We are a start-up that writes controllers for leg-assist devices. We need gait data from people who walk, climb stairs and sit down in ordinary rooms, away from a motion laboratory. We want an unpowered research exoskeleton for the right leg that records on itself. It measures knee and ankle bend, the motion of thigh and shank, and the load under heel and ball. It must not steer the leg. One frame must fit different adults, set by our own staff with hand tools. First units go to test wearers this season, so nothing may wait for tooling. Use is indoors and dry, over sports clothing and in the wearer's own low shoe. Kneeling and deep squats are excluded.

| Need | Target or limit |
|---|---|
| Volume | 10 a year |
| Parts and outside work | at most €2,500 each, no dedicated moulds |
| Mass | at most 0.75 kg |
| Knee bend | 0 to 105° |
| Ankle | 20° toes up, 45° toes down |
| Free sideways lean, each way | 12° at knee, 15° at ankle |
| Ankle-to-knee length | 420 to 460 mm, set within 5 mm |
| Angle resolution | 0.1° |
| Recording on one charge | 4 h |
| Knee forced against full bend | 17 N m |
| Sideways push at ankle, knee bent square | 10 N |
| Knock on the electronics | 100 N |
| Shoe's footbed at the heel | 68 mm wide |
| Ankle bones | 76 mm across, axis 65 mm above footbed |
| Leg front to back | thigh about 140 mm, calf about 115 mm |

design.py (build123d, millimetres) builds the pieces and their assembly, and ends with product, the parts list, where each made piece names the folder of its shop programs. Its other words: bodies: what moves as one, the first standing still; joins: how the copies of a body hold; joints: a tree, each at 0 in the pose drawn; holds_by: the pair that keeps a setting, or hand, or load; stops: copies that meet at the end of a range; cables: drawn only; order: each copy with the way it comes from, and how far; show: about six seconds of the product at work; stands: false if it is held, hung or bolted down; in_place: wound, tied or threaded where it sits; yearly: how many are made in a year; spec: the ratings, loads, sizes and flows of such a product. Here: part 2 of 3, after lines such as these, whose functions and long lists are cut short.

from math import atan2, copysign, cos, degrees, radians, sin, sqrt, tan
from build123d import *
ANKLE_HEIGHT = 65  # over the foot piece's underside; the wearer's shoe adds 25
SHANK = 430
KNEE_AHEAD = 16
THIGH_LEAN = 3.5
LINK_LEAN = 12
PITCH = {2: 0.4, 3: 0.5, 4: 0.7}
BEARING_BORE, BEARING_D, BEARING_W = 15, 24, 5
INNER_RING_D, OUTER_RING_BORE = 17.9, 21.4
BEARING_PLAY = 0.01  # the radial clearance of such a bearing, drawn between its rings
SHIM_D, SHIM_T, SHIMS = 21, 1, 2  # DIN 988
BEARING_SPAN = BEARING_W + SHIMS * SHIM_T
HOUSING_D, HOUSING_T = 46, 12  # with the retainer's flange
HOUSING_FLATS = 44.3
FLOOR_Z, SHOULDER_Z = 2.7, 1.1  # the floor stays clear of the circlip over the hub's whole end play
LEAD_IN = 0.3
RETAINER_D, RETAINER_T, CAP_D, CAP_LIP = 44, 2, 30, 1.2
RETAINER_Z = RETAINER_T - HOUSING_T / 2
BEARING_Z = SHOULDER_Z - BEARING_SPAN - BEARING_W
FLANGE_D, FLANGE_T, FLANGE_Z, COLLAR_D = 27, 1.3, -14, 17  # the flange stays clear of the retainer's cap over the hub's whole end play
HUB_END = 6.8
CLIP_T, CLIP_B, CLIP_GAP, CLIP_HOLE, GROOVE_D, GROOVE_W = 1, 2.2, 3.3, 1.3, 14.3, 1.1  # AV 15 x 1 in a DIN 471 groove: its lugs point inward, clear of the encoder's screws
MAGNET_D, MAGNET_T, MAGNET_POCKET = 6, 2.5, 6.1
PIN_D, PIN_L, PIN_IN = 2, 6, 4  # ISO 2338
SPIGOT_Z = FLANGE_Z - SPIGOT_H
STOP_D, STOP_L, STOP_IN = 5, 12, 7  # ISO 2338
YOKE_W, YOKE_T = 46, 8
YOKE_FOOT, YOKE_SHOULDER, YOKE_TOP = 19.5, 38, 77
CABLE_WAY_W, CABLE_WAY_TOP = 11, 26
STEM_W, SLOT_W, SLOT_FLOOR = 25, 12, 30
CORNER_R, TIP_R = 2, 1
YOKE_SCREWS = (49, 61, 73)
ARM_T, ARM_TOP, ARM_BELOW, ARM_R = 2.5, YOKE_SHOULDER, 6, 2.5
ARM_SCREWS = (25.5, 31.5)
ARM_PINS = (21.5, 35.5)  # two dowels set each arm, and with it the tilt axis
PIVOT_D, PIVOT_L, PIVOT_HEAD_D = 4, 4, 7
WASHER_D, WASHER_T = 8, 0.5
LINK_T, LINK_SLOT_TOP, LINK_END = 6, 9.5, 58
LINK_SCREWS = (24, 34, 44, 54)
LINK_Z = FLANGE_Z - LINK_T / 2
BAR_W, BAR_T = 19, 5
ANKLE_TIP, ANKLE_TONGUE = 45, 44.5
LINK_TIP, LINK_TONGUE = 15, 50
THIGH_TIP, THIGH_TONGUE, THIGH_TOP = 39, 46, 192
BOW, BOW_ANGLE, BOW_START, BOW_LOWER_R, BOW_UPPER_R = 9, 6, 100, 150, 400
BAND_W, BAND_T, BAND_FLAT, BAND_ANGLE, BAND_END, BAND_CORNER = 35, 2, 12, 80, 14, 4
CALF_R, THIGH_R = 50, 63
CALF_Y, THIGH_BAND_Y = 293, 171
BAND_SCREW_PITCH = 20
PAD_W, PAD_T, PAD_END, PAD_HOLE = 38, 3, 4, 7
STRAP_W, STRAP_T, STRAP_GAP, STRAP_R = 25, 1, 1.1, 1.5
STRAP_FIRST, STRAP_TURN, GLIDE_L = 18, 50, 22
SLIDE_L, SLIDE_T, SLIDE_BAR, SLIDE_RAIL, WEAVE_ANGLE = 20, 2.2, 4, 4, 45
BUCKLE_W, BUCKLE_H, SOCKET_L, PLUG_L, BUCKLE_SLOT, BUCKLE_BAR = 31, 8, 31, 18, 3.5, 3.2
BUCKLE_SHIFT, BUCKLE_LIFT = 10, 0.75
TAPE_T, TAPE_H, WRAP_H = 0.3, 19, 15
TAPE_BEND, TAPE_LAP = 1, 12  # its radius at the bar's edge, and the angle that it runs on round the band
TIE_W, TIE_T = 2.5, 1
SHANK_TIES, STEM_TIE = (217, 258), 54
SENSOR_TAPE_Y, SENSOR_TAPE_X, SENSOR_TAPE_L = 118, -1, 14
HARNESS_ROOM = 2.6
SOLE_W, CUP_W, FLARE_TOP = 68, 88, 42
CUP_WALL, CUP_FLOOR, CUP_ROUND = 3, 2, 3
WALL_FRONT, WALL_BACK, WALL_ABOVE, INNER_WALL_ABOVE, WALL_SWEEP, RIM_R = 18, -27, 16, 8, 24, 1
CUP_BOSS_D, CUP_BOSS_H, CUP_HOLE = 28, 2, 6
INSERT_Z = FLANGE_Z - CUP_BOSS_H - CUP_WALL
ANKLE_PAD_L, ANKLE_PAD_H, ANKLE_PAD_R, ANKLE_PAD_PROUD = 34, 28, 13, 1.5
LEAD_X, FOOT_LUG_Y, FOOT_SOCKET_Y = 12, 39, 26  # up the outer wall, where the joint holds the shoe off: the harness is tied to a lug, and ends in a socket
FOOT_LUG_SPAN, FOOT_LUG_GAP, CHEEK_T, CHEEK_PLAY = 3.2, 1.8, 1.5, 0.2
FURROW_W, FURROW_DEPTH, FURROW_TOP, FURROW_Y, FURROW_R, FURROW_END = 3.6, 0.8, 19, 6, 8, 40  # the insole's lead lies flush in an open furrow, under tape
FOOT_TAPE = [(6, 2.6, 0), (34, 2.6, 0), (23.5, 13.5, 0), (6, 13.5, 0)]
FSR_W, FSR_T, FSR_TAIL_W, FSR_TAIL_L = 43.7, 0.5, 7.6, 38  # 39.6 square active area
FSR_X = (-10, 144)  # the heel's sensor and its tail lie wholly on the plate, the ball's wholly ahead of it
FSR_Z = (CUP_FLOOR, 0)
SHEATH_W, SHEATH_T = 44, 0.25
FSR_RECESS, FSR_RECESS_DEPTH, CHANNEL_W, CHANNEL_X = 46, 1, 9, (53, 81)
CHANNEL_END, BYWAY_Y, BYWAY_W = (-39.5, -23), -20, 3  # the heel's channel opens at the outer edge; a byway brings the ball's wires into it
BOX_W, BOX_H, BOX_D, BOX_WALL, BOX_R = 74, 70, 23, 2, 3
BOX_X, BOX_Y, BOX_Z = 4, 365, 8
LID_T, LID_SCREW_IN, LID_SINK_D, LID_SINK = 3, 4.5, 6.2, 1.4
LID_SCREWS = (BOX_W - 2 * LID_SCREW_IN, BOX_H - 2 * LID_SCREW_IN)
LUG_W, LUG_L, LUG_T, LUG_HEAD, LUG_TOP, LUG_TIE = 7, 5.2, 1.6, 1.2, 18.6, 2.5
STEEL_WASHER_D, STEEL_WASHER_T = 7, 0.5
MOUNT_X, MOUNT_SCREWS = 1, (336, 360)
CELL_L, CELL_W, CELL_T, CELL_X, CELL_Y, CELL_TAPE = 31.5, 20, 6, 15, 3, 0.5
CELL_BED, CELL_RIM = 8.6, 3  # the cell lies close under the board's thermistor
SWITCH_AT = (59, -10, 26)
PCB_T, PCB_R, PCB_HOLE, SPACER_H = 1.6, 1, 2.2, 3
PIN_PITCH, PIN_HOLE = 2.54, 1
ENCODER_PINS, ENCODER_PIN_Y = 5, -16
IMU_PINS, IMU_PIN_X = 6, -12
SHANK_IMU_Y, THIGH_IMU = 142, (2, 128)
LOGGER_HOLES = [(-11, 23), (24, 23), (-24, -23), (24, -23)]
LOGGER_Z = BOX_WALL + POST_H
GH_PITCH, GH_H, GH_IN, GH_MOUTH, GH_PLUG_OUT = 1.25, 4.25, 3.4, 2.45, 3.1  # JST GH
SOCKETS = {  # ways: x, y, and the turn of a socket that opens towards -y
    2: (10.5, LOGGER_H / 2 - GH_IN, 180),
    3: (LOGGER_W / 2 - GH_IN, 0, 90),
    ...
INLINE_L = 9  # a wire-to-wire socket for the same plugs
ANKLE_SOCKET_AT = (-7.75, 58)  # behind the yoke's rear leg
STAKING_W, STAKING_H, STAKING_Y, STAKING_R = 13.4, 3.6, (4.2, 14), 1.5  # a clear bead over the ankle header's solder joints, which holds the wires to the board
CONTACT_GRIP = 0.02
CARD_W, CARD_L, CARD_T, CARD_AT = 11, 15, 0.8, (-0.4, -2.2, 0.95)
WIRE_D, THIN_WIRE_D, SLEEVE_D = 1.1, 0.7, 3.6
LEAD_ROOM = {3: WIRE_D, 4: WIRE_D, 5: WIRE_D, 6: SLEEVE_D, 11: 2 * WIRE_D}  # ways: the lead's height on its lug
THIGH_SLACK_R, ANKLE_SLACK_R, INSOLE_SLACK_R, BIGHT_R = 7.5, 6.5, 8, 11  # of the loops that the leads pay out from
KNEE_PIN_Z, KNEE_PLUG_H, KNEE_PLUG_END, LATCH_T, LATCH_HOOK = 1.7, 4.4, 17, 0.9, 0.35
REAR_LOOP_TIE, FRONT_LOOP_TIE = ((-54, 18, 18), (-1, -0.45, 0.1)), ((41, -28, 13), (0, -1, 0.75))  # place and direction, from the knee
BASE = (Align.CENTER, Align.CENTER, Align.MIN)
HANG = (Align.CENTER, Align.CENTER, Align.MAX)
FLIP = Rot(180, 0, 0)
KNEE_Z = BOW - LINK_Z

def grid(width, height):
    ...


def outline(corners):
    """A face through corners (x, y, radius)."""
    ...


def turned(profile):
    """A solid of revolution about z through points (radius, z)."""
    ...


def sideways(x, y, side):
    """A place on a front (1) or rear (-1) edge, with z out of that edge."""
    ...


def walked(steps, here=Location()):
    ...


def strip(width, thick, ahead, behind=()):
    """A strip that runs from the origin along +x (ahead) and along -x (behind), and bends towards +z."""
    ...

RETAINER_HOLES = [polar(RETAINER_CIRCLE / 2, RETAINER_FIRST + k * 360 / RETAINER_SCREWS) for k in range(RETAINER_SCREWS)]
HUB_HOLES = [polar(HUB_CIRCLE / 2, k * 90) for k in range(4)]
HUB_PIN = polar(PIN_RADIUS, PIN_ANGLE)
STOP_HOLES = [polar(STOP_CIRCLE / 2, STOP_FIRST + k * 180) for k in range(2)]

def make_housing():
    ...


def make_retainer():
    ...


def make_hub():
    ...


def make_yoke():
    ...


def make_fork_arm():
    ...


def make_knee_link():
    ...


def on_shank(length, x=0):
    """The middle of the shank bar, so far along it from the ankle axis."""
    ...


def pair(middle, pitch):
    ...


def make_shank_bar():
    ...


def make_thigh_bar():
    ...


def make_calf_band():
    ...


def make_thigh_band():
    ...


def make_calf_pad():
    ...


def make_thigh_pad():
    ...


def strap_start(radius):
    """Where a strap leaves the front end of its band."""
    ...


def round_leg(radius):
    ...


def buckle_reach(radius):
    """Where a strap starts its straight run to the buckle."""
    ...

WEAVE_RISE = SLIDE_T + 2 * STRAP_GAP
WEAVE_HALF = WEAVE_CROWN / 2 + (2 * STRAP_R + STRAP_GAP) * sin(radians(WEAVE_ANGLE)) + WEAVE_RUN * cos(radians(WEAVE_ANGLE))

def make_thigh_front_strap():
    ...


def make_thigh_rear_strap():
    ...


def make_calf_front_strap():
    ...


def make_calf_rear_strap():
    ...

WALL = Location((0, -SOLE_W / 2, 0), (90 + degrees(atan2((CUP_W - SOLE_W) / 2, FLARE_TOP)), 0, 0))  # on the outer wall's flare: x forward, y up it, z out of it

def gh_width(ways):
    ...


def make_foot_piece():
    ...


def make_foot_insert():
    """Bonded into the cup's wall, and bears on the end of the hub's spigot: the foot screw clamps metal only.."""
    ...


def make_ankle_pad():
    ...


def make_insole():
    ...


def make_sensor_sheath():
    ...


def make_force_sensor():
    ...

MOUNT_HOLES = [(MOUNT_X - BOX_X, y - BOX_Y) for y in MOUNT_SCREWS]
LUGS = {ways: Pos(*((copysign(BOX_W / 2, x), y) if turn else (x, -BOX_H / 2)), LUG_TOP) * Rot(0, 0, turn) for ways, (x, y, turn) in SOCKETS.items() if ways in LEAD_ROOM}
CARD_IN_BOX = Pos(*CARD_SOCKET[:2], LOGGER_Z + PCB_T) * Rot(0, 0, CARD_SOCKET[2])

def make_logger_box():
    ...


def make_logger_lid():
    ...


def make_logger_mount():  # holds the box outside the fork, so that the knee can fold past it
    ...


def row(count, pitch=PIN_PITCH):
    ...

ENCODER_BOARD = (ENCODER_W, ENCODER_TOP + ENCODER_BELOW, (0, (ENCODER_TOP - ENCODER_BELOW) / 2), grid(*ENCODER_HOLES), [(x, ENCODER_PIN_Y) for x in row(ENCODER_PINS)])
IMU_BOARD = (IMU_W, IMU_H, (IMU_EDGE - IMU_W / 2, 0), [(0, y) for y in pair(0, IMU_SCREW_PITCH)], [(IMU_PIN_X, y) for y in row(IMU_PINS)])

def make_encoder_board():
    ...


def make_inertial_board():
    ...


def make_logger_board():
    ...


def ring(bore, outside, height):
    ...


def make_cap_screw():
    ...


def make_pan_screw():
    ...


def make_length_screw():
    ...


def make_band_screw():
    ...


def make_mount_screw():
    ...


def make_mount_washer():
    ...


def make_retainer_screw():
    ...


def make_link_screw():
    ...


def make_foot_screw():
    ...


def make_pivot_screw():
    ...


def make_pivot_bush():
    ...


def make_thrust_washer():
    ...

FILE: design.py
def make_inner_ring():
    bore = BEARING_BORE / 2
    return turned([(bore + LEAD_IN, 0), (INNER_RING_D / 2, 0), (INNER_RING_D / 2, BEARING_W), (bore + LEAD_IN, BEARING_W), (bore, BEARING_W - LEAD_IN), (bore, LEAD_IN)])


def make_outer_ring():
    seat, bore, shield = BEARING_D / 2, OUTER_RING_BORE / 2, (INNER_RING_D + BEARING_PLAY) / 2
    half = [(shield, 0.3), (bore, 0.3), (bore, 0), (seat - LEAD_IN, 0), (seat, LEAD_IN)]
    return turned([*half, *((r, BEARING_W - z) for r, z in half[::-1])])


def make_shim_ring():
    return ring(BEARING_BORE + 0.1, SHIM_D, SHIM_T)


def make_circlip():
    inner, lug = GROOVE_D / 2, CLIP_GAP / 2 + CLIP_HOLE
    with BuildPart() as clip:
        with BuildSketch():
            Circle(inner + CLIP_B)
            with Locations((0, -0.25 * CLIP_B)):
                Circle(inner + 0.2 * CLIP_B, mode=Mode.SUBTRACT)
            with Locations((0, -inner)):
                Rectangle(2 * (lug + CLIP_HOLE), 3 * CLIP_B)
            Circle(inner + CLIP_B, mode=Mode.INTERSECT)
            Circle(inner, mode=Mode.SUBTRACT)
            Rectangle(CLIP_GAP, BEARING_D, align=(Align.CENTER, Align.MAX), mode=Mode.SUBTRACT)
            with Locations(*[(side * lug, -sqrt((inner + CLIP_B / 2) ** 2 - lug ** 2)) for side in (1, -1)]):
                Circle(CLIP_HOLE / 2, mode=Mode.SUBTRACT)
        extrude(amount=CLIP_T)
    return clip.part


def make_magnet():
    with BuildPart() as magnet:
        Cylinder(MAGNET_D / 2, MAGNET_T, align=BASE)
        chamfer(magnet.edges().filter_by(GeomType.CIRCLE), 0.15)
    return magnet.part


def dowel(d, length):
    with BuildPart() as pin:
        Cylinder(d / 2, length, align=BASE)
        chamfer(pin.edges().filter_by(GeomType.CIRCLE), d / 10)
    return pin.part


def make_dowel():
    return dowel(PIN_D, PIN_L)


def make_stop_pin():
    return dowel(STOP_D, STOP_L)


def make_spacer():
    return ring(PCB_HOLE, 4, SPACER_H)


def insert(d, length):
    return turned([(d / 2, 0), (d / 2, -length), (d / 2 + 0.5, -length), (d / 2 + 0.5, 0)])


def make_lid_insert():
    return insert(3, 5)


def make_board_insert():
    return insert(2, 4)


def make_buckle_socket():
    deep, mouth, wall = SOCKET_L - 1.6 * BUCKLE_BAR - BUCKLE_SLOT, 6, 1.4
    with BuildPart() as socket:
        with BuildSketch():
            with Locations((-SOCKET_L / 2, 0)):
                RectangleRounded(SOCKET_L, BUCKLE_W, 3)
            with Locations(*[(-mouth - 0.45 * (deep - mouth), side * 0.62 * BUCKLE_W) for side in (1, -1)]):  # bays for the fingers
                Ellipse(0.42 * (deep - mouth), 0.27 * BUCKLE_W, mode=Mode.SUBTRACT)
        extrude(amount=BUCKLE_H)
        with BuildSketch(Plane.XZ):
            Polygon((0, 0), (0, BUCKLE_H), (-0.7 * deep, BUCKLE_H), (-SOCKET_L, 0.72 * BUCKLE_H), (-SOCKET_L, 0.28 * BUCKLE_H), (-0.7 * deep, 0), align=None)
        extrude(amount=BUCKLE_W, both=True, mode=Mode.INTERSECT)
        with Locations((-deep / 2, 0, BUCKLE_H / 2)):
            Box(deep, 0.84 * BUCKLE_W, BUCKLE_H - 2 * wall, mode=Mode.SUBTRACT)
        with Locations((-mouth - 0.43 * (deep - mouth), 0, BUCKLE_H / 2)):
            Box(0.86 * (deep - mouth), BUCKLE_W + 1, BUCKLE_H - 2 * wall, mode=Mode.SUBTRACT)
        with Locations((BUCKLE_BAR + BUCKLE_SLOT / 2 - SOCKET_L, 0)):
            Box(BUCKLE_SLOT, STRAP_W + 1, 3 * BUCKLE_H, mode=Mode.SUBTRACT)
    return socket.part


def make_buckle_plug():
    with BuildPart() as plug:
        with BuildSketch(Plane.XY.offset(1.6)):
            with BuildLine():  # a prong, with its shoulder behind the socket's mouth
                Polyline((-21.4, 7.4), (-21.4, 5.3), (-13.7, 10), (1, 10), (1, 12.8), (-6.2, 12.8), (-6.2, BUCKLE_W / 2))
                Spline((-6.2, BUCKLE_W / 2), (-13.7, 14.5), (-21.4, 7.4))
            make_face()
            mirror(about=Plane.XZ)
            with Locations((-8, 0)):
                Rectangle(18, 3.7)
        extrude(amount=BUCKLE_H - 3.2, dir=(0, 0, 1))
        with BuildSketch(Plane.XZ):
            Polygon((0.1, 0), (0.2 * PLUG_L, 0), (PLUG_L, 0.3 * BUCKLE_H), (PLUG_L, 0.7 * BUCKLE_H), (0.2 * PLUG_L, BUCKLE_H), (0.1, BUCKLE_H), align=None)
        extrude(amount=BUCKLE_W / 2, both=True)
        fillet(plug.edges().group_by(Axis.X)[-1].filter_by(Axis.Z), 3)
        with Locations(*[(PLUG_L + BUCKLE_SLOT / 2 - k * (BUCKLE_BAR + BUCKLE_SLOT), 0) for k in (1, 2)]):
            Box(BUCKLE_SLOT, STRAP_W + 1, 3 * BUCKLE_H, mode=Mode.SUBTRACT)
    return plug.part


def make_strap_slide():
    """Three bars in one plane, between two rails."""
    middle, edge = -WEAVE_RISE / 2 - STRAP_GAP / 2, STRAP_R - STRAP_T / 2
    end_bar = SLIDE_L / 2 - WEAVE_HALF + edge
    with BuildPart() as slide:
        with BuildSketch(Plane.XY.offset(middle)):
            RectangleRounded(SLIDE_L, BUCKLE_W, 2)
            Rectangle(SLIDE_L, STRAP_W + 1, mode=Mode.SUBTRACT)
        extrude(amount=SLIDE_RAIL / 2, both=True)
        with BuildSketch(Plane.XZ):
            for x, width in ((0, SLIDE_BAR), *((side * (SLIDE_L - end_bar) / 2, end_bar) for side in (1, -1))):
                with Locations((x, middle)):
                    RectangleRounded(width, SLIDE_T, edge)
        extrude(amount=(STRAP_W + 1) / 2, both=True)
    return slide.part


def band_round(width, depth, thick, height):
    """A closed band about y, its outer run on z = 0."""
    with BuildPart() as part:
        with BuildSketch(Plane.XZ):
            with Locations((0, -depth / 2)):
                RectangleRounded(width + 2 * thick, depth + 2 * thick, thick)
                Rectangle(width, depth, mode=Mode.SUBTRACT)
        extrude(amount=height / 2, both=True)
    return part.part


def cable_tie(width, depth):
    with BuildPart() as tie:
        add(band_round(width, depth, TIE_T, TIE_W))
        with Locations((width / 2 + 2.2, 0, -1.5)):
            Box(4, 4.7, 5)
    return tie.part


def make_bar_tie():
    return cable_tie(BAR_W, BAR_T + HARNESS_ROOM)


def make_stem_tie():
    return cable_tie(STEM_W, YOKE_T + WIRE_D + 0.1)


def make_foot_tie():
    return cable_tie(LUG_W, LUG_T + THIN_WIRE_D)


def lug_tie(room):
    """Round a lug, whose top is z = 0, and the lead that lies on it."""
    with BuildPart() as tie:
        with Locations((0, 0, room)):
            add(band_round(LUG_W, LUG_T + room, TIE_T, TIE_W))
            Box(4.5, 4.5, 3.4, align=BASE)
    return tie.part


def make_lead_tie():
    return lug_tie(LEAD_ROOM[5])


def make_sleeve_tie():
    return lug_tie(LEAD_ROOM[6])


def make_ribbon_tie():
    return lug_tie(LEAD_ROOM[11])


def make_loop_tie():
    with BuildPart() as tie:
        add(ring(SLEEVE_D + 0.2, SLEEVE_D + 0.2 + 2 * TIE_T, TIE_W))
        with Locations((3.8, 0, TIE_W / 2)):
            Box(3.4, 4, 4)
    return tie.part


def make_harness_tape():
    return band_round(BAR_W, BAR_T + HARNESS_ROOM, TAPE_T, WRAP_H)


def band_tape(radius):
    """Drawn taut over the bar, and down on to the band at each side; two strips lie edge to edge."""
    lap_r = radius + (BAND_T + TAPE_T) / 2
    across, down = BAND_FLAT - BAR_W / 2, lap_r + BAR_T - TAPE_BEND
    run = sqrt(across ** 2 + down ** 2 - (lap_r - TAPE_BEND) ** 2)
    steps = [(BAR_W / 2, degrees(atan2(run, lap_r - TAPE_BEND) - atan2(across, down)), TAPE_BEND), (run, TAPE_LAP, lap_r)]
    return strip(TAPE_H, TAPE_T, steps, steps)


def make_calf_tape():
    return band_tape(CALF_R)


def make_thigh_tape():
    return band_tape(THIGH_R)


def make_sensor_tape():
    """Folded round the thigh sensor's wires, and stuck to both faces of the bar."""
    return strip(WRAP_H, TAPE_T, [(SENSOR_TAPE_L, 180, (BAR_T + TAPE_T) / 2), (SENSOR_TAPE_L,)])


def make_foot_tape():
    with BuildPart() as tape:
        extrude(outline(FOOT_TAPE), TAPE_T)
    return tape.part


def make_cell():
    with BuildPart() as cell:
        with Locations((0, -2.25, 0)):
            Box(CELL_W, CELL_L - 4.5, CELL_T, align=BASE)
        fillet(cell.edges().filter_by(Axis.Y), 1.8)
        with Locations((0, CELL_L / 2 - 2.25, CELL_T / 2)):
            Box(CELL_W - 1.5, 4.5, 3.6)  # the protection board
    return cell.part


def make_cell_tape():
    with BuildPart() as tape:
        Box(CELL_W - 4, CELL_L - 9, CELL_TAPE, align=BASE)
    return tape.part


def socket(ways, length=4):
    width = gh_width(ways)
    with BuildPart() as part:
        with Locations((0, length / 2 - GH_MOUTH, 0)):
            Box(width, length, GH_H, align=BASE)
        with Locations((0, 1.3 - GH_MOUTH, GH_H / 2)):
            Box(width - 2, 2.6, 2.8, mode=Mode.SUBTRACT)
    return part.part


def plug(ways):
    width = gh_width(ways) - 2
    with BuildPart() as part:
        with Locations((0, (2.6 - GH_PLUG_OUT) / 2 - GH_MOUTH, GH_H / 2)):
            Box(width, 2.6 + GH_PLUG_OUT, 2.8 + CONTACT_GRIP)
        with Locations((0, -GH_MOUTH - GH_PLUG_OUT / 2 - 0.2, GH_H / 2 + 1.7)):
            Box(2.4, 2.4, 0.8)  # the latch
    return part.part


def make_card_socket():
    with BuildPart() as part:
        with Locations((0, -0.15, 0)):
            Box(13.85, 15.95, 1.7, align=BASE)
        with Locations(CARD_AT):
            Box(CARD_W, CARD_L, CARD_T, mode=Mode.SUBTRACT)
    return part.part


def make_memory_card():
    with BuildPart() as card:
        with Locations(CARD_AT):
            Box(CARD_W, CARD_L, CARD_T + CONTACT_GRIP)
    return card.part


def header(height, pin_z):
    with BuildPart() as part:
        with Locations((0, 2.77, 0)):
            Box(ENCODER_PINS * PIN_PITCH, PIN_PITCH, height, align=BASE)
        with Locations(*[(x, 0, pin_z) for x in row(ENCODER_PINS)]):
            Box(0.64, 0.64, pin_z + 3, align=HANG)
            with Locations((0, 4.84, 0)):
                Box(0.64, 10.32, 0.64)
    return part.part


def make_ankle_header():
    return header(PIN_PITCH, PIN_PITCH / 2)


def make_lead_staking():
    with BuildPart() as bead:
        with BuildSketch():
            with Locations((0, sum(STAKING_Y) / 2)):
                RectangleRounded(STAKING_W, STAKING_Y[1] - STAKING_Y[0], CORNER_R)
        extrude(amount=STAKING_H)
        fillet(bead.edges().group_by(Axis.Z)[-1], STAKING_R)
        add(make_ankle_header(), mode=Mode.SUBTRACT)
    return bead.part


def make_encoder_header():
    """Its tongue lies between the plug's ribs, so that the plug goes on one way only, and hooks behind the plug's ramp."""
    under = KNEE_PLUG_H + LATCH_HOOK + 0.1
    with BuildPart() as part:
        add(header(under + LATCH_T, KNEE_PIN_Z))
        with BuildSketch(Plane.YZ):
            Polygon((4, under), (10.5, under), (10.9, under - LATCH_HOOK), (11.2, under - LATCH_HOOK), (12, under), (12, under + LATCH_T), (4, under + LATCH_T), align=None)
        extrude(amount=2 * PIN_PITCH, both=True)
    return part.part


def make_encoder_plug():
    width, seat = ENCODER_PINS * PIN_PITCH, 4.04
    with BuildPart() as part:
        with Locations((0, (seat + KNEE_PLUG_END) / 2, 0)):
            Box(width, KNEE_PLUG_END - seat, KNEE_PLUG_H, align=BASE)
        with Locations(*[(side * (width / 2 - 0.5), seat + 4, KNEE_PLUG_H) for side in (1, -1)]):
            Box(1, 8, LATCH_HOOK + LATCH_T, align=BASE)
        with BuildSketch(Plane.YZ):
            Polygon((9, KNEE_PLUG_H), (10.85, KNEE_PLUG_H), (10.4, KNEE_PLUG_H + LATCH_HOOK + 0.05), (10, KNEE_PLUG_H + LATCH_HOOK + 0.05), align=None)
        extrude(amount=2 * PIN_PITCH, both=True)
        with Locations(*[(x, 7, KNEE_PIN_Z) for x in row(ENCODER_PINS)]):
            Box(0.64 - CONTACT_GRIP, 7, 0.64, mode=Mode.SUBTRACT)
    return part.part


def make_switch_body():
    with BuildPart() as body:
        Box(11.6, 4, 5, align=BASE)
        with Locations((0, 0, 5)):
            Box(5.2, 2.2, 2, mode=Mode.SUBTRACT)
        with Locations(*[(x, 0, 0) for x in row(3, 2.5)]):
            Box(0.6, 0.4, 3.2, align=HANG)
    return body.part


def make_switch_lever():
    with BuildPart() as lever:
        with Locations((-1.25, 0, 4.05)):
            Box(2.5, 2, 4.95, align=BASE)
    return lever.part


# Places
ANKLE = Location((0, 0, ANKLE_HEIGHT), (90, 0, 0))
KNEE_CENTRE = ANKLE * Pos(KNEE_AHEAD, SHANK, KNEE_Z)
KNEE = KNEE_CENTRE * Rot(0, 0, -THIGH_LEAN)
LINK = KNEE_CENTRE * Rot(0, 0, -LINK_LEAN)
JOINTS = (ANKLE, KNEE)
HUBS = (ANKLE, LINK)
YOKES = (ANKLE, KNEE * Rot(0, 180, 0))
FOOT = Pos(0, CUP_W / 2 + CUP_BOSS_H - FLANGE_Z, 0)
FSRS = [FOOT * Pos(x, 0, z) * Rot(0, 0, turn) for x, z, turn in zip(FSR_X, FSR_Z, (0, 180))]
ANKLE_PADS = [FOOT * Location((0, side * (CUP_W / 2 - CUP_WALL), ANKLE_HEIGHT + above + ANKLE_PAD_PROUD - ANKLE_PAD_H / 2), (side * 90, 0, 0)) for side, above in ((-1, WALL_ABOVE), (1, INNER_WALL_ABOVE))]
BOX = ANKLE * Pos(BOX_X, BOX_Y, KNEE_Z + BOX_Z)
LOGGER_TOP = BOX * Pos(0, 0, LOGGER_Z + PCB_T)
SOCKET_AT = {ways: LOGGER_TOP * Pos(x, y) * Rot(0, 0, turn) for ways, (x, y, turn) in SOCKETS.items()}
CARD = BOX * CARD_IN_BOX
LUG_TIES = {ways: BOX * lug * Pos(0, -LUG_TIE) for ways, lug in LUGS.items()}
SWITCH = BOX * Pos(*SWITCH_AT) * Rot(0, 90, 0) * Rot(0, 0, 90)
BAND_SEATS = (ANKLE * Pos(0, CALF_Y, BOW), KNEE * Pos(0, THIGH_BAND_Y))
CALF, THIGH = (seat * Pos(0, 0, -(BAR_T + BAND_T) / 2) * FLIP for seat in BAND_SEATS)
BAND_TAPES = [Pos(0, y, -BAR_T - (BAND_T + TAPE_T) / 2) for y in pair(0, TAPE_H + 0.1)]
BUCKLES = [place * Pos(0, 0, buckle_reach(radius).Z + BUCKLE_LIFT) * Rot(0, 0, turn) * Pos(BUCKLE_SHIFT, 0, 0) for place, radius, turn in ((CALF, CALF_R, 180), (THIGH, THIGH_R, 0))]
SLIDES = [place * walked([round_leg(radius)[0], (GLIDE_L / 2,)], strap_start(radius)) for place, radius in ((CALF, CALF_R), (THIGH * Rot(0, 0, 180), THIGH_R))]
IMUS = (ANKLE * on_shank(SHANK_IMU_Y) * Pos(0, 0, BAR_T / 2), KNEE * Pos(*THIGH_IMU, BAR_T / 2))
ENCODERS = [joint * Pos(0, 0, HOUSING_T / 2) for joint in JOINTS]
SMALL_BOARD_SCREWS = [*(place * Pos(x, y) for place in ENCODERS for x, y in ENCODER_BOARD[3]), *(place * Pos(x, y) for place in IMUS for x, y in IMU_BOARD[3])]
ANKLE_HEADER, HEADER = (place * Pos(0, ENCODER_PIN_Y, SPACER_H + PCB_T) for place in ENCODERS)
LENGTH_SCREWS = [place * sideways(STEM_W / 2, y, 1) for place, holes in ((YOKES[0], YOKE_SCREWS[1:]), (LINK * Pos(0, 0, LINK_Z), [-y for y in LINK_SCREWS[1::2]]), (YOKES[1], YOKE_SCREWS[1:])) for y in holes]
ANKLE_SOCKET = ANKLE * Pos(*ANKLE_SOCKET_AT, -YOKE_T / 2) * FLIP
FOOT_SOCKET = FOOT * WALL * Pos(LEAD_X, FOOT_SOCKET_Y)
FOOT_TIE = FOOT * WALL * Pos(LEAD_X, FOOT_LUG_Y, FOOT_LUG_GAP + LUG_T + THIN_WIRE_D)
SIDES = (1, -1)

if __name__ == "__main__":
    housing, retainer, hub, yoke, arm = make_housing(), make_retainer(), make_hub(), make_yoke(), make_fork_arm()
    inner, outer, shim, clip, magnet, pin = make_inner_ring(), make_outer_ring(), make_shim_ring(), make_circlip(), make_magnet(), make_dowel()
    pivot, bush, washer, spacer = make_pivot_screw(), make_pivot_bush(), make_thrust_washer(), make_spacer()
    cap, pan, length_screw, band_screw, mount_screw, link_screw = make_cap_screw(), make_pan_screw(), make_length_screw(), make_band_screw(), make_mount_screw(), make_link_screw()
    encoder, imu, sensor, sheath = make_encoder_board(), make_inertial_board(), make_force_sensor(), make_sensor_sheath()
    buckle_socket, buckle_plug, slide, tie = make_buckle_socket(), make_buckle_plug(), make_strap_slide(), make_bar_tie()
    calf_tape, thigh_tape = make_calf_tape(), make_thigh_tape()
    lid_insert, board_insert, loop_tie, mount_washer = make_lid_insert(), make_board_insert(), make_loop_tie(), make_mount_washer()
    retainer_screw, ankle_pad, lead_tie, stop_pin = make_retainer_screw(), make_ankle_pad(), make_lead_tie(), make_stop_pin()
    assembly = Compound(children=[
        FOOT * make_foot_piece(),  # Foot piece-1
        ANKLE * make_foot_insert(),  # Foot insert-1
        ANKLE * Pos(0, 0, INSERT_Z) * FLIP * make_foot_screw(),  # Foot screw-1
        *[place * ankle_pad for place in ANKLE_PADS],  # Ankle pad
        FOOT * make_insole(),  # Insole-1
        *[place * Pos(0, 0, SHEATH_T / 2) * Rot(0, 0, 180) * sheath for place in FSRS],  # Sensor sheath
        *[place * Pos(0, 0, SHEATH_T) * sensor for place in FSRS],  # Force sensor
        FOOT_SOCKET * socket(4, INLINE_L),  # Foot socket-1
        FOOT_SOCKET * plug(4),  # Foot plug-1
        FOOT_TIE * Rot(0, 0, 180) * make_foot_tie(),  # Foot tie-1
        FOOT * WALL * make_foot_tape(),  # Foot tape-1
        *[place * hub for place in HUBS],  # Hub
        *[place * Pos(0, 0, HUB_END - MAGNET_T) * magnet for place in HUBS],  # Magnet
        *[place * Pos(*HUB_PIN, SPIGOT_Z + PIN_IN - PIN_L) * pin for place in HUBS],  # Dowel
        *[place * Pos(0, 0, SHOULDER_Z) * clip for place in HUBS],  # Circlip
        *[joint * Pos(0, 0, BEARING_Z + k * BEARING_SPAN) * inner for joint in JOINTS for k in (0, 1)],  # Bearing inner ring
        *[joint * Pos(0, 0, BEARING_Z + k * BEARING_SPAN) * outer for joint in JOINTS for k in (0, 1)],  # Bearing outer ring
        *[joint * Pos(0, 0, BEARING_Z + BEARING_W + k * SHIM_T) * shim for joint in JOINTS for k in range(SHIMS)],  # Shim ring
        *[joint * housing for joint in JOINTS],  # Housing
        *[joint * retainer for joint in JOINTS],  # Retainer
        *[joint * Pos(x, y, -HOUSING_T / 2) * FLIP * retainer_screw for joint in JOINTS for x, y in RETAINER_HOLES],  # Retainer screw
        *[KNEE * Pos(x, y, RETAINER_Z + STOP_IN - STOP_L) * stop_pin for x, y in STOP_HOLES],  # Stop pin
        *[place * Pos(0, 0, SPACER_H) * encoder for place in ENCODERS],  # Encoder board
        *[place * Pos(0, 0, SPACER_H) * imu for place in IMUS],  # Inertial board
        *[place * spacer for place in SMALL_BOARD_SCREWS],  # Spacer
        *[place * Pos(0, 0, SPACER_H + PCB_T) * pan for place in SMALL_BOARD_SCREWS],  # Sensor screw
        ANKLE_HEADER * make_ankle_header(),  # Ankle header-1
        ANKLE_HEADER * make_lead_staking(),  # Lead staking-1
        ANKLE_SOCKET * socket(ENCODER_PINS, INLINE_L),  # Ankle socket-1
        ANKLE_SOCKET * plug(ENCODER_PINS),  # Ankle plug-1
        HEADER * make_encoder_header(),  # Encoder header-1
        HEADER * make_encoder_plug(),  # Encoder plug-1
        *[place * yoke for place in YOKES],  # Yoke
        *[joint * sideways(YOKE_W / 2, 0, side) * arm for joint in JOINTS for side in SIDES],  # Fork arm
        *[joint * sideways(YOKE_W / 2 + ARM_T, y, side) * cap for joint in JOINTS for side in SIDES for y in ARM_SCREWS],  # Arm screw
        *[joint * sideways(YOKE_W / 2 - PIN_IN, y, side) * pin for joint in JOINTS for side in SIDES for y in ARM_PINS],  # Arm dowel
        *[joint * sideways(YOKE_W / 2, 0, side) * bush for joint in JOINTS for side in SIDES],  # Pivot bush

        *[joint * sideways(HOUSING_FLATS / 2 + PIVOT_L - WASHER_T, 0, side) * washer for joint in JOINTS for side in SIDES],  # Thrust washer
        *[joint * sideways(HOUSING_FLATS / 2, 0, side) * pivot for joint in JOINTS for side in SIDES],  # Pivot screw
        *[place * length_screw for place in LENGTH_SCREWS],  # Length screw
        LINK * Pos(0, 0, LINK_Z) * make_knee_link(),  # Knee link-1
        *[LINK * Pos(x, y, FLANGE_Z - LINK_T) * FLIP * link_screw for x, y in HUB_HOLES],  # Link screw
        ANKLE * make_shank_bar(),  # Shank bar-1
        KNEE * make_thigh_bar(),  # Thigh bar-1
        CALF * make_calf_band(),  # Calf band-1
        THIGH * make_thigh_band(),  # Thigh band-1
        *[place * Pos(0, y, BAND_T / 2) * band_screw for place in (CALF, THIGH) for y in pair(0, BAND_SCREW_PITCH)],  # Band screw
        CALF * Pos(0, 0, (BAND_T + PAD_T) / 2) * make_calf_pad(),  # Calf pad-1
        THIGH * Pos(0, 0, (BAND_T + PAD_T) / 2) * make_thigh_pad(),  # Thigh pad-1
        *[CALF * place * calf_tape for place in BAND_TAPES],  # Calf tape
        *[THIGH * place * thigh_tape for place in BAND_TAPES],  # Thigh tape
        CALF * strap_start(CALF_R) * make_calf_front_strap(),  # Calf front strap-1
        CALF * Rot(0, 0, 180) * strap_start(CALF_R) * make_calf_rear_strap(),  # Calf rear strap-1
        THIGH * strap_start(THIGH_R) * make_thigh_front_strap(),  # Thigh front strap-1
        THIGH * Rot(0, 0, 180) * strap_start(THIGH_R) * make_thigh_rear_strap(),  # Thigh rear strap-1
        *[place * buckle_socket for place in BUCKLES],  # Buckle socket
        *[place * buckle_plug for place in BUCKLES],  # Buckle plug
        *[place * slide for place in SLIDES],  # Strap slide
        *[ANKLE * Pos(0, y, BOW + BAR_T / 2) * tie for y in SHANK_TIES],  # Bar tie
        KNEE * Pos(0, STEM_TIE, YOKE_T / 2 + WIRE_D + 0.1) * Rot(0, 0, 180) * make_stem_tie(),  # Stem tie-1
        *[KNEE_CENTRE * Location(Plane(at, z_dir=along)) * Pos(0, 0, -TIE_W / 2) * loop_tie for at, along in (REAR_LOOP_TIE, FRONT_LOOP_TIE)],  # Loop tie
        ANKLE * on_shank(BOW_START + WRAP_H / 2 + 2) * Pos(0, 0, BAR_T / 2 + 0.2) * make_harness_tape(),  # Harness tape-1
        KNEE * Pos(SENSOR_TAPE_X, SENSOR_TAPE_Y, -(BAR_T + TAPE_T) / 2) * Rot(0, 0, 180) * make_sensor_tape(),  # Sensor tape-1
        ANKLE * Pos(MOUNT_X, sum(MOUNT_SCREWS) / 2, BOW + BAR_T / 2) * make_logger_mount(),  # Logger mount-1
        BOX * make_logger_box(),  # Logger box-1
        *[BOX * Pos(x, y, BOX_WALL) * mount_washer for x, y in MOUNT_HOLES],  # Mount washer
        *[BOX * Pos(x, y, BOX_WALL + STEEL_WASHER_T) * mount_screw for x, y in MOUNT_HOLES],  # Mount screw
        *[BOX * Pos(x, y, BOX_D) * lid_insert for x, y in grid(*LID_SCREWS)],  # Lid insert
        *[BOX * Pos(x, y, LOGGER_Z) * board_insert for x, y in LOGGER_HOLES],  # Board insert
        BOX * Pos(CELL_X, CELL_Y - 2, CELL_BED) * make_cell_tape(),  # Cell tape-1
        BOX * Pos(CELL_X, CELL_Y, CELL_BED + CELL_TAPE) * make_cell(),  # Cell-1
        BOX * Pos(0, 0, LOGGER_Z) * make_logger_board(),  # Logger board-1
        *[LOGGER_TOP * Pos(x, y) * pan for x, y in LOGGER_HOLES],  # Board screw
        SOCKET_AT[2] * socket(2),  # Cell socket-1
        SOCKET_AT[3] * socket(3),  # Switch socket-1
        SOCKET_AT[4] * socket(4),  # Insole socket-1
        SOCKET_AT[5] * socket(5),  # Knee socket-1
        SOCKET_AT[6] * socket(6),  # Thigh socket-1
        SOCKET_AT[11] * socket(11),  # Shank socket-1
        SOCKET_AT[2] * plug(2),  # Cell plug-1
        SOCKET_AT[3] * plug(3),  # Switch plug-1
        SOCKET_AT[4] * plug(4),  # Insole plug-1
        SOCKET_AT[5] * plug(5),  # Knee plug-1
        SOCKET_AT[6] * plug(6),  # Thigh plug-1
        SOCKET_AT[11] * plug(11),  # Shank plug-1
        *[LUG_TIES[ways] * lead_tie for ways in (3, 4, 5)],  # Lead tie
        LUG_TIES[6] * make_sleeve_tie(),  # Sleeve tie-1
        LUG_TIES[11] * make_ribbon_tie(),  # Ribbon tie-1
        CARD * make_card_socket(),  # Card socket-1
        CARD * make_memory_card(),  # Memory card-1
        SWITCH * make_switch_body(),  # Switch body-1
        SWITCH * make_switch_lever(),  # Switch lever-1
        BOX * Pos(0, 0, BOX_D) * make_logger_lid(),  # Logger lid-1
        *[BOX * Pos(x, y, BOX_D + LID_T - LID_SINK) * cap for x, y in grid(*LID_SCREWS)],  # Lid screw
    ])


def of(piece, *numbers):
    return [f"{piece}-{k}" for k in numbers]


def share(piece, count, n):
    """The n-th lot of so many copies."""
    return of(piece, *range(count * (n - 1) + 1, count * n + 1))


def at(place, *point):
    return list((place * Pos(*point)).position) if point else list(place.position)


def way(place, *direction):
    return list(((place * Pos(*direction)).position - place.position).normalized())


def made(name, material, finish, **more):
    return {name: {"folder": name.lower().replace(" ", "_"), "material": material, "finish": finish, **more}}


def bought(name, sold_as, finish="stainless steel", **more):
    return {name: {"bought": sold_as, "finish": finish, **more}}


def put(copies, direction, travel=20):
    return {"put": [copies] if isinstance(copies, str) else copies, "from": direction, "travel": travel}


def wires(colours, d, stations):
    """One cable for each colour. A station is (body, frame, middle, direction, step from wire to wire[, step to a second layer])."""
    cables = []
    for k, colour in enumerate(colours):
        through = []
        for body, place, middle, direction, step, *layer in stations:
            across = row((len(colours) + 1) // 2, 1)[k // 2] if layer else row(len(colours), 1)[k]
            point = Vector(middle) + Vector(step) * across + (Vector(layer[0]) * (k % 2 - 0.5) if layer else Vector())
            through.append([body, at(place, *point), way(place, *direction)])
        cables.append({"d": d, "finish": f"{colour} plastic", "through": through})
    return cables


def at_plug(ways, shift=0, step=GH_PITCH, leaving=True):
    return "shank", SOCKET_AT[ways], (shift, -GH_MOUTH - GH_PLUG_OUT, GH_H / 2), (0, -1 if leaving else 1, 0), (step, 0, 0)


def in_line(body, place, half, down, shift=0, step=GH_PITCH):
    """At the back of a wire-to-wire pair's "plug" or "socket"; down is the way along y that the lead runs."""
    return body, place, (shift, {"plug": -GH_PLUG_OUT, "socket": INLINE_L}[half] - GH_MOUTH, GH_H / 2), (0, down, 0), (step, 0, 0)


def on_lug(ways, shift=0, step=WIRE_D, leaving=True, height=None):
    """Under the tie on a plug's lug."""
    return "shank", LUG_TIES[ways], (shift, 0, height or LEAD_ROOM[ways] / 2), (0, -1 if leaving else 1, 0), (step, 0, 0)


def under_bar(x, step, *lengths, layer=(0, 0, -WIRE_D)):
    """Along the inner face of the shank bar."""
    return [("shank", ANKLE * on_shank(y), (x, 0, -(BAR_T + HARNESS_ROOM) / 2), DOWN, (step, 0, 0), layer) for y in lengths]


def slack(body, centre, radius, sink, step, *layer):
    """A loose turn in a lead that runs downward; it sinks towards the leg to pass behind itself."""
    return [(body, centre * Rot(0, 0, 90 * k), (-radius, 0, -sink * k / 4), DOWN, (step, 0, 0), *layer) for k in range(5)]


def thigh_slack(z):
    """Through the tape at the sensor, and once round behind the bar."""
    x, step = -(BAR_W / 2 + 4), (WIRE_D, 0, 0)
    return [*(("thigh", KNEE, (x, y, z), DOWN, step) for y in pair(SENSOR_TAPE_Y, WRAP_H)[::-1]),
            *slack("thigh", KNEE * Pos(x + THIGH_SLACK_R, 99, z - BAR_T / 2), THIGH_SLACK_R, 2 * WIRE_D, WIRE_D)]


def thigh_wires(side):
    """From the yoke's face through its cable way into the sleeve."""
    step = (WIRE_D, 0, 0)
    return [("knee fork", KNEE, (7.5 * side, STEM_TIE, 4.6), (-0.1 * side, -1, 0), step), ("knee fork", KNEE, (2.6 * side, 29.5, 7), (-0.2 * side, -1, 0), step),
            *(("knee fork", KNEE, (1.7 * side, CABLE_WAY_TOP - 0.9, z), (0, 0, -1), step) for z in (3, -3)), ("knee fork", KNEE, (0.6 * side - 3, 31, -9), (-0.4, 1, 0), (0, 0, WIRE_D))]


def abreast(n, place, middle, direction, across):
    """The heel's (0) or the ball's (1) pair of wires, where all four lie side by side on the foot."""
    step = Vector(across).normalized() * (THIN_WIRE_D + 0.1)
    return "foot", place, Vector(middle) + step * (2 * n - 1), direction, step


def foot_wires(n):
    """From the ankle's fork past the hub, and under the tie on the heel cup to the socket there."""
    pitch = THIN_WIRE_D + 0.1
    return [*slack("ankle fork", ANKLE * Pos(12, 33, -7.2 - n * pitch), INSOLE_SLACK_R, 2 * pitch, pitch),
            ("foot", ANKLE, (CAP_D / 2 + 3, 0, -10.5 - n * pitch), DOWN, (pitch, 0, 0)),
            *(abreast(n, FOOT_TIE, (0, y, -THIN_WIRE_D / 2), DOWN, (1, 0, 0)) for y in pair(0, FOOT_LUG_SPAN + CHEEK_T)[::-1]),
            in_line("foot", FOOT_SOCKET, "socket", -1, (2 * n - 1) * GH_PITCH)]


def insole_wires(n):
    """From the insole's plug along the furrow, over the cup's rim, and under the insole to the heel's (0) or the ball's (1) sensor."""
    pitch, sunk, z = THIN_WIRE_D + 0.1, -FURROW_DEPTH / 2, [z + FSR_RECESS_DEPTH / 2 for z in FSR_Z]
    byway = [("foot", FOOT, (x, BYWAY_Y, high), (1, 0, 0), (0, -pitch, 0)) for x, high in ((CHANNEL_X[0] + 6, z[0]), (CHANNEL_X[1] - 6, z[1] + 0.5))]
    return [in_line("foot", FOOT_SOCKET, "plug", -1, (2 * n - 1) * GH_PITCH),
            abreast(n, FOOT * WALL, (LEAD_X, FURROW_Y + FURROW_R, sunk), DOWN, (1, 0, 0)),
            *(abreast(n, FOOT * WALL, (x, FURROW_Y, sunk), (1, 0, 0), (0, 1, 0)) for x in (LEAD_X + FURROW_R, FURROW_END - 6)),
            abreast(n, FOOT, (CHANNEL_X[0] - 6, -SOLE_W / 2 + 2, z[0] + 0.3), (1, 0.1, 0), (0.1, -1, 0)),
            abreast(n, FOOT, (CHANNEL_X[0], BYWAY_Y - 5, z[0]), (0, 1, 0), (1, 0, 0)), *byway * n,
            *(("foot", FOOT, (CHANNEL_X[n] + 1 - 2 * n, y, z[n]), (0, 1, 0), (pitch, 0, 0)) for y in (BYWAY_Y + 6, -CHANNEL_W / 2)),
            ("foot", FSRS[n], (FSR_W / 2 + FSR_TAIL_L, 0, FSR_RECESS_DEPTH / 2), (-1, 0, 0), (0, 2.5 * (1 - 2 * n), 0))]


OUT, IN, UP, DOWN = [0, -1, 0], [0, 1, 0], [0, 0, 1], (0, -1, 0)
BOARD_TOP = SPACER_H + PCB_T
ALUMINIUM = "aluminium 6061-T6"
BAR_ALLOY = "aluminium 7075-T6"  # with the knee on its stop at 17 N m, the cross-drilled tongues carry 230 to 350 MPa; a fitter bends the bars to no less than R55
CONNECTORS = {"Cell": 2, "Switch": 3, "Insole": 4, "Knee": 5, "Thigh": 6, "Shank": 11}
INLINE = {"Foot": 4, "Ankle": ENCODER_PINS}
ANKLE_COLOURS, INSOLE_COLOURS = ["black", "white", "grey", "purple", "blue"], (["black", "grey"], ["blue", "white"])

# Supply rails
#   cell, 3.7 V, 300 mAh, with its protection board: 2-way plug, 350 mA resettable fuse, regulator; 100 mA at most
#     the slide switch on the 3-way plug starts the regulator, and the controller holds it on until the card's file is closed
#   USB, 5 V: charger with a thermistor over the cell, 150 mA
#   3.3 V from the regulator: controller, card, amplifier and all sensors; about 60 mA
#   3 V from a regulator that stays on: the controller's clock, 3 uA
#   1.8 V from a regulator on each inertial board: its sensor, 5 mA
# Sensors
#   both encoders, ways 1 to 5 at each end of their leads: ground, data, clock, select, 3.3 V
#   knee encoder: SPI3, 5-way plug, the red and dark rear loop
#   thigh inertial sensor: SPI2, 6-way plug, the sleeved front loop and the coloured ribbons
#   ankle encoder: USART3, and shank inertial sensor: SPI2; 11-way plug, the ribbon down the shank bar
#     the ankle encoder's own short lead is soldered to its header and staked, and is plugged in behind the yoke: the joint comes off with it
#   heel and ball force sensors: dividers, followers and ADC1; 4-way plug, the thin wires
#     they end in a socket on the heel cup, and the insole comes out with its own short lead and plug
# One harness fits all length settings and the joints' whole ranges: its slack lies in loose turns behind the bars and the yokes
CABLES = [
    *wires(["red", "navy blue", "black", "purple", "black"], WIRE_D, [
        ("knee housing", HEADER, (0, KNEE_PLUG_END, KNEE_PIN_Z), (0, 1, 0), (-PIN_PITCH, 0, 0)),
        ("knee housing", KNEE, (-8, 18, 15), (-1, 0.6, 0.05), (-0.63, -0.9, 0), (0, 0, WIRE_D)),
        ("shank", KNEE_CENTRE, *REAR_LOOP_TIE, (0.45, -1, 0), (0, 0, WIRE_D)),
        ("shank", KNEE_CENTRE, (-84, -20, 24), (0, -1, 0.05), (1.3, 0, 0), (0, 0, WIRE_D)),
        on_lug(5, step=-WIRE_D, leaving=False), at_plug(5, step=-GH_PITCH, leaving=False)]),
    *wires(["orange", "yellow", "green"], WIRE_D, [
        ("thigh", IMUS[1], (IMU_PIN_X, 1.5 * PIN_PITCH, BOARD_TOP + WIRE_D / 2), (-1, 0.2, 0), (0, PIN_PITCH, 0)),
        ("thigh", KNEE, (-17.5, 132, 3.5), (0, -0.6, -1), (0, WIRE_D, 0)), *thigh_slack(-WIRE_D / 2),
        ("knee fork", KNEE, (-11.5, YOKE_TOP + 2, 4.7), (0.1, -1, 0.1), (WIRE_D, 0, 0)), *thigh_wires(-1)]),
    *wires(["red", "yellow", "teal"], WIRE_D, [
        ("thigh", IMUS[1], (IMU_PIN_X, -1.5 * PIN_PITCH, BOARD_TOP + WIRE_D / 2), (-1, 0.8, 0), (0, PIN_PITCH, 0)),
        ("thigh", KNEE, (-15, 131, 3), (0, 0.2, -1), (WIRE_D, 0, 0)), *thigh_slack(-1.5 * WIRE_D),
        ("thigh", KNEE, (5, 89, -5), (1, -0.2, 0.1), (0.2, WIRE_D, 0)),
        ("thigh", KNEE, (13.5, 84, 2), (0, -0.8, 1), (WIRE_D, 0, 0)),
        ("knee fork", KNEE, (11, 72, 5.5), (-0.2, -1, -0.1), (WIRE_D, 0, 0)), *thigh_wires(1)]),
    *wires(["black"], SLEEVE_D, [
        ("knee fork", KNEE, (-3, 31, -9), (-0.4, 1, 0), (0, 0, 0)),
        *(("knee fork", KNEE * Pos(0, 58, -8) * Rot(0, 0, -90 * k), (-BIGHT_R, 0, 0), (0, 1, 0), (0, 0, 0)) for k in range(3)),
        ("knee fork", KNEE, (29, 5, -7.5), (0.5, -1, 0.1), (0, 0, 0)),
        ("shank", KNEE_CENTRE, *FRONT_LOOP_TIE, (0, 0, 0)),
        on_lug(6, leaving=False), at_plug(6, leaving=False)]),
    *wires(["green", "teal", "blue", "purple", "grey", "white"], WIRE_D, [
        at_plug(11, 2.5 * GH_PITCH, -GH_PITCH), on_lug(11, step=-WIRE_D, height=1.5 * WIRE_D),
        ("shank", ANKLE, (10, 303, 42), (-0.45, -1, -0.9), (-WIRE_D, 0.4, 0)),
        ("shank", ANKLE, (-13, 274, 12.5), (-0.3, -1, -0.9), (-WIRE_D, 0, 0), (0, -0.7, 0.85)),
        ("shank", ANKLE, (-11.5, 266, 5), (0.7, -1, -0.3), (-WIRE_D, -0.5, 0), (0, 0, -WIRE_D)),
        *under_bar(-6.5, -WIRE_D, *SHANK_TIES[::-1], 185),
        ("shank", IMUS[0], (-18, 14, -3), (-0.4, -1, 0.6), (-WIRE_D, 0, 0), (0, 0.55, 0.95)),
        ("shank", IMUS[0], (IMU_PIN_X, 0, BOARD_TOP + WIRE_D / 2), (1, -0.5, 0), (0, -PIN_PITCH, 0))]),
    *wires(ANKLE_COLOURS, WIRE_D, [
        at_plug(11, -3 * GH_PITCH, -GH_PITCH), on_lug(11, step=-WIRE_D, height=WIRE_D / 2),
        ("shank", ANKLE, (5, 305, 42), (-0.45, -1, -0.9), (-WIRE_D, 0.4, 0)),
        ("shank", ANKLE, (-16.5, 274, 11), (-0.3, -1, -0.9), (-WIRE_D, 0, 0), (0, -0.7, 0.85)),
        *under_bar(-3, -WIRE_D, *SHANK_TIES[::-1], 170, BOW_START + 10, BOW_START + 2),
        *slack("shank", ANKLE * Pos(0, 91, -(YOKE_T + HARNESS_ROOM) / 2), ANKLE_SLACK_R, 2 * WIRE_D, -WIRE_D, (0, 0, -WIRE_D)),
        in_line("ankle fork", ANKLE_SOCKET, "plug", 1, step=-GH_PITCH)]),
    *wires(ANKLE_COLOURS, WIRE_D, [  # it crosses the yoke close over the slot's floor, under the tongue's lowest place, and arches to the board with slack for the tilt
        in_line("ankle fork", ANKLE_SOCKET, "socket", 1, step=-GH_PITCH),
        ("ankle fork", ANKLE, (0, SLOT_FLOOR + 6, -6.2), DOWN, (-WIRE_D, 0, 0)),
        *(("ankle fork", ANKLE, (0, SLOT_FLOOR + 1.2, z), (0, 0, 1), (-WIRE_D, 0, 0)) for z in (-1.4, 3)),
        ("ankle housing", ANKLE, (12.5, 8, 15.5), (0, -1, -0.15), (-WIRE_D, 0, 0)),
        ("ankle housing", ANKLE, (6.5, -1.5, 13.4), (-1, -0.9, -0.1), (-0.9, 1, 0)),
        *(("ankle housing", ANKLE_HEADER, (0, y, PIN_PITCH / 2 + 0.85), DOWN, (-PIN_PITCH, 0, 0)) for y in (7, 4.5))]),
    *(cable for n, colours in enumerate(INSOLE_COLOURS) for cable in wires(colours, THIN_WIRE_D, [
        at_plug(4, (2 * n - 1) * GH_PITCH), on_lug(4, 1.6 * n - 0.8, 0.8),
        ("shank", ANKLE, (-54 + 3 * n, 335, 44), (0, -1, -0.4), (0.8, 0, 0)),
        ("shank", ANKLE, (-47 + 1.5 * n, 297, 22), (0.8, -1, -0.5), (0.6, 0.5, 0)),
        ("shank", ANKLE, (-17, 268 + 1.6 * n, 5.5), (1, -0.8, -0.5), (0.5, 0.6, 0)),
        *under_bar(0.5 + n, 0, *SHANK_TIES[::-1], 170, BOW_START + 10, BOW_START + 2, layer=(0, 0, 0.8)),
        ("shank", ANKLE, (2.5 + 1.6 * n, 92, -7.4), DOWN, (0.8, 0, 0)),
        ("ankle fork", ANKLE, (4.5 + 1.6 * n, 55, -5), DOWN, (0.8, 0, 0)), *foot_wires(n)])),
    *(cable for n, colours in enumerate(INSOLE_COLOURS) for cable in wires(colours, THIN_WIRE_D, insole_wires(n))),
    *wires(["black", "red"], WIRE_D, [at_plug(3, step=2 * GH_PITCH), on_lug(3, step=2 * GH_PITCH), ("shank", SWITCH, (1.25, 0, -3.2), (0, 0, 1), (2.5, 0, 0))]),
    *wires(["red", "black"], 1, [("shank", BOX, (CELL_X, CELL_Y + CELL_L / 2, CELL_BED + CELL_RIM + 1), (0, 1, 0), (-3, 0, 0)),
                                 ("shank", BOX, (SOCKETS[2][0], BOX_H / 2 - BOX_WALL - 0.9, LOGGER_Z), (0, 0, 1), (-2, 0, 0)), at_plug(2, leaving=False)]),
]


def joint_bodies(name, n):
    return {
        f"{name} housing": [*of("Housing", n), *of("Retainer", n), *share("Retainer screw", 6, n), *share("Bearing outer ring", 2, n), *of("Encoder board", n), *share("Spacer", 4, n),
                            *share("Sensor screw", 4, n), *share("Pivot screw", 2, n), *share("Thrust washer", 2, n),
                            *(["Encoder header-1", "Encoder plug-1", *of("Stop pin", 1, 2)] if name == "knee" else ["Ankle header-1", "Lead staking-1"])],
        f"{name} fork": [*of("Yoke", n), *share("Fork arm", 2, n), *share("Arm screw", 4, n), *share("Arm dowel", 4, n), *share("Pivot bush", 2, n), *(["Stem tie-1"] if name == "knee" else ["Ankle socket-1", "Ankle plug-1"])],
    }


def hub_parts(n):
    return [*of("Hub", n), *of("Magnet", n), *of("Dowel", n), *of("Circlip", n), *share("Shim ring", SHIMS, n), *share("Bearing inner ring", 2, n)]


def limb(name, n):
    """What the calf (1) and the thigh (2) both carry."""
    return [f"{name} band-1", f"{name} pad-1", f"{name} front strap-1", f"{name} rear strap-1", *share("Band screw", 2, n), *of(f"{name} tape", 1, 2), *of("Buckle socket", n), *of("Buckle plug", n),
            *of("Strap slide", n), *of("Inertial board", n), *share("Spacer", 2, n + 4), *share("Sensor screw", 2, n + 4)]


SETTINGS = {  # the bar, the slot that it is bolted into, and its travel from the stop to the slot's mouth; in the yokes the bar's shoulder is the stop
    "ankle length": ("Shank bar-1", "Yoke-1", YOKE_TOP - ANKLE_TIP - ANKLE_TONGUE, YOKE_TOP - ANKLE_TIP),
    "shank length": ("Shank bar-1", "Knee link-1", LINK_SLOT_TOP - LINK_TIP, LINK_END - LINK_TIP),
    "thigh length": ("Thigh bar-1", "Yoke-2", YOKE_TOP - THIGH_TIP - THIGH_TONGUE, YOKE_TOP - THIGH_TIP),
}
BOX_TIES = [*of("Lead tie", 1, 2, 3), "Sleeve tie-1", "Ribbon tie-1"]
UNSCREWED = 360 * (STEM_W + 5) / PITCH[3]


def setting(n, name, on, moves, place):
    """A bar slides in its slot once both screws are out, and is bolted again with both at other cross holes: 24, 30 and 24 mm of settings, 78 in all."""
    bar, slot, *travel = SETTINGS[name]
    screws = {k: LENGTH_SCREWS[k - 1] for k in (2 * n - 1, 2 * n)}
    return [
        {"name": name, "type": "slide", "on": on, "moves": moves, "at": at(place), "axis": way(place, 0, 1, 0), "range": travel, "comes_out": True,
         "after": {f"length screw {k}": UNSCREWED for k in screws}, "holds_by": [slot, bar]},
        *({"name": f"length screw {k}", "type": "screw", "on": moves if on == "shank" else on, "moves": f"length screw {k}", "at": at(head), "axis": way(head, 0, 0, 1), "pitch": PITCH[3],
           "range": [0, UNSCREWED], "comes_out": True} for k, head in screws.items())]


def bearing(k):
    return [f"Bearing inner ring-{k}", f"Bearing outer ring-{k}"]


def joint_steps(name, n):
    joint = JOINTS[n - 1]
    edges = [(k, way(joint, side, 0, 0)) for k, side in zip((2 * n - 1, 2 * n), SIDES)]
    return [
        *({"group": f"arm {k}", "steps": [{"put": of("Fork arm", k)}, put(of("Pivot bush", k), [-v for v in out], 6)]} for k, out in edges),
        {"group": f"{name} fork", "steps": [{"put": of("Yoke", n)}, *(step for k, out in edges for step in (
            put(share("Arm dowel", 2, k), out, 8), put(f"@arm {k}", out, 10), put(share("Arm screw", 2, k), out, 12)))]},
        {"group": f"{name} encoder", "steps": [{"put": of("Encoder board", n)}, put("Encoder header-1" if name == "knee" else "Ankle header-1", OUT, 6)]},
        *([{"group": "knee housing", "steps": [{"put": of("Housing", n)}, put(of("Stop pin", 1, 2), IN, 16)]}] if name == "knee" else []),
        {"group": f"{name} joint", "steps": [
            {"put": of("Hub", n)}, put(of("Magnet", n), OUT, 6), put(of("Dowel", n), IN, 14), put(of("Retainer", n), OUT, 25),
            put(bearing(2 * n - 1), OUT), *(put(shim, OUT, 15) for shim in share("Shim ring", SHIMS, n)), put(bearing(2 * n), OUT, 15), put(of("Circlip", n), OUT, 8),
            put("@knee housing" if name == "knee" else of("Housing", n), OUT, 25), put(share("Retainer screw", 6, n), IN, 16), put(f"@{name} fork", way(joint, 0, 1, 0), 35),
            *(step for k, out in edges for step in (put(of("Thrust washer", k), out, 5), put(of("Pivot screw", k), out, 14))),
            put(share("Spacer", 4, n), OUT, 5), put(f"@{name} encoder", OUT, 10), put(share("Sensor screw", 4, n), OUT, 14),
            *([put("Knee link-1", IN, 10), put(share("Link screw", 4, 1), IN, 14), put("Encoder plug-1", way(joint, 0, 1, 0), 10)] if name == "knee" else
              [{"put": ["Lead staking-1"], "in_place": "poured"}, put("Ankle socket-1", IN, 6)])]},
    ]


def limb_steps(name, n):
    out = way(IMUS[n - 1], 0, 0, 1)
    return [put(f"{name} band-1", IN), put(share("Band screw", 2, n), IN, 10), put(f"{name} pad-1", IN, 70), *(put(tape, OUT, 25) for tape in of(f"{name} tape", 1, 2)),
            put(share("Spacer", 2, n + 4), out, 5), put(of("Inertial board", n), out, 10), put(share("Sensor screw", 2, n + 4), out, 14)]


def strap_steps(name, n):
    plug_strap, socket_strap = ("rear", "front") if name == "Calf" else ("front", "rear")
    return [{"put": [f"{name} {end} strap-1"], "in_place": "threaded"} for end in (plug_strap, socket_strap)] + [
        {"put": of("Strap slide", n), "along": f"{name} {socket_strap} strap-1"}, {"put": [*of("Buckle plug", n), *of("Buckle socket", n)], "along": f"{name} {plug_strap} strap-1"}]


product = {
    "name": "Passive gait-measuring leg exoskeleton",
    "yearly": 10,
    "stands": False,
    "pieces": {
        **made("Foot piece", "PA12", "black plastic"),
        **made("Foot insert", ALUMINIUM, "aluminium"),
        **made("Ankle pad", "foam", "#b0281e foam"),
        **made("Insole", "foam", "dark grey foam"),
        **made("Sensor sheath", "PET", "clear", flexible=True),
        **made("Hub", ALUMINIUM, "aluminium"),
        **made("Housing", ALUMINIUM, "aluminium"),
        **made("Retainer", ALUMINIUM, "aluminium"),
        **made("Yoke", ALUMINIUM, "aluminium"),
        **made("Fork arm", BAR_ALLOY, "aluminium"),  # arms and link pass the knee stop's load from bar to bar
        **made("Knee link", BAR_ALLOY, "aluminium"),
        **made("Shank bar", BAR_ALLOY, "aluminium"),
        **made("Thigh bar", BAR_ALLOY, "aluminium"),
        **made("Calf band", "aluminium 5052-H32", "black paint"),
        **made("Thigh band", "aluminium 5052-H32", "black paint"),
        **made("Calf pad", "foam", "#b0281e foam"),
        **made("Thigh pad", "foam", "#b0281e foam"),
        **made("Calf front strap", "fabric", "black fabric"),  # the four straps are woven 25 mm webbing, hot-cut to length
        **made("Calf rear strap", "fabric", "black fabric"),
        **made("Thigh front strap", "fabric", "black fabric"),
        **made("Thigh rear strap", "fabric", "black fabric"),
        **made("Logger box", "PETG", "black plastic"),
        **made("Logger lid", "PETG", "black plastic"),
        **made("Logger mount", "PETG", "black plastic"),
        **made("Logger board", "FR4", "green"),
        **made("Encoder board", "FR4", "green"),
        **made("Inertial board", "FR4", "blue"),
        **bought("Foot screw", "ISO10642 M4x12"),
        **bought("Link screw", "ISO10642 M3x10"),
        **bought("Arm screw", "ISO4762 M3x8", "blackened steel"),
        **bought("Lid screw", "ISO4762 M3x8", "blackened steel"),
        **bought("Length screw", "ISO7380 M3x25"),
        **bought("Band screw", "ISO7380 M3x6"),
        **bought("Mount screw", "ISO7380 M3x30"),
        **bought("Mount washer", "ISO7089 M3"),
        **bought("Retainer screw", "ISO10642 M2x6"),
        **bought("Sensor screw", "ISO7045 M2x8"),
        **bought("Board screw", "ISO7045 M2x8"),
        **bought("Lid insert", "INSERT M3x5", "brass"),
        **bought("Board insert", "INSERT M2x4", "brass"),
        **bought("Dowel", "ISO2338 2x6"),
        **bought("Arm dowel", "ISO2338 2x6"),
        **bought("Stop pin", "ISO2338 5x12"),
        **bought("Magnet", "MAGNET 6x2.5", "nickel"),  # diametrically magnetised
        **bought("Pivot screw", "shoulder screw 4 x 4, M3, stainless, with thread lock", material="stainless steel 304", grams=1.4,
                 threads=[{"male": True, "d": 3, "pitch": PITCH[3], "from": [0, 0, -1.5], "to": [0, 0, -7]}]),
        **bought("Pivot bush", "flanged plain bush 4 x 5.5 x 3, flange 9.5, plastic", "dark grey plastic", material="filled pa6 with solid lubricant", grams=0.1),
        **bought("Thrust washer", "thrust washer 4 x 8 x 0.5, plastic", "dark grey plastic", material="filled pa6 with solid lubricant", grams=0.03),
        **bought("Bearing inner ring", "ball bearing 6802 ZZ, 15 x 24 x 5", "steel", material="bearing steel 100Cr6", grams=2.7),
        **bought("Bearing outer ring", "ball bearing 6802 ZZ, 15 x 24 x 5", "steel", material="bearing steel 100Cr6", grams=4.7),
        **bought("Shim ring", "shim ring 15 x 21 x 1, steel, DIN 988", "steel", material="steel DC01", grams=1.3),
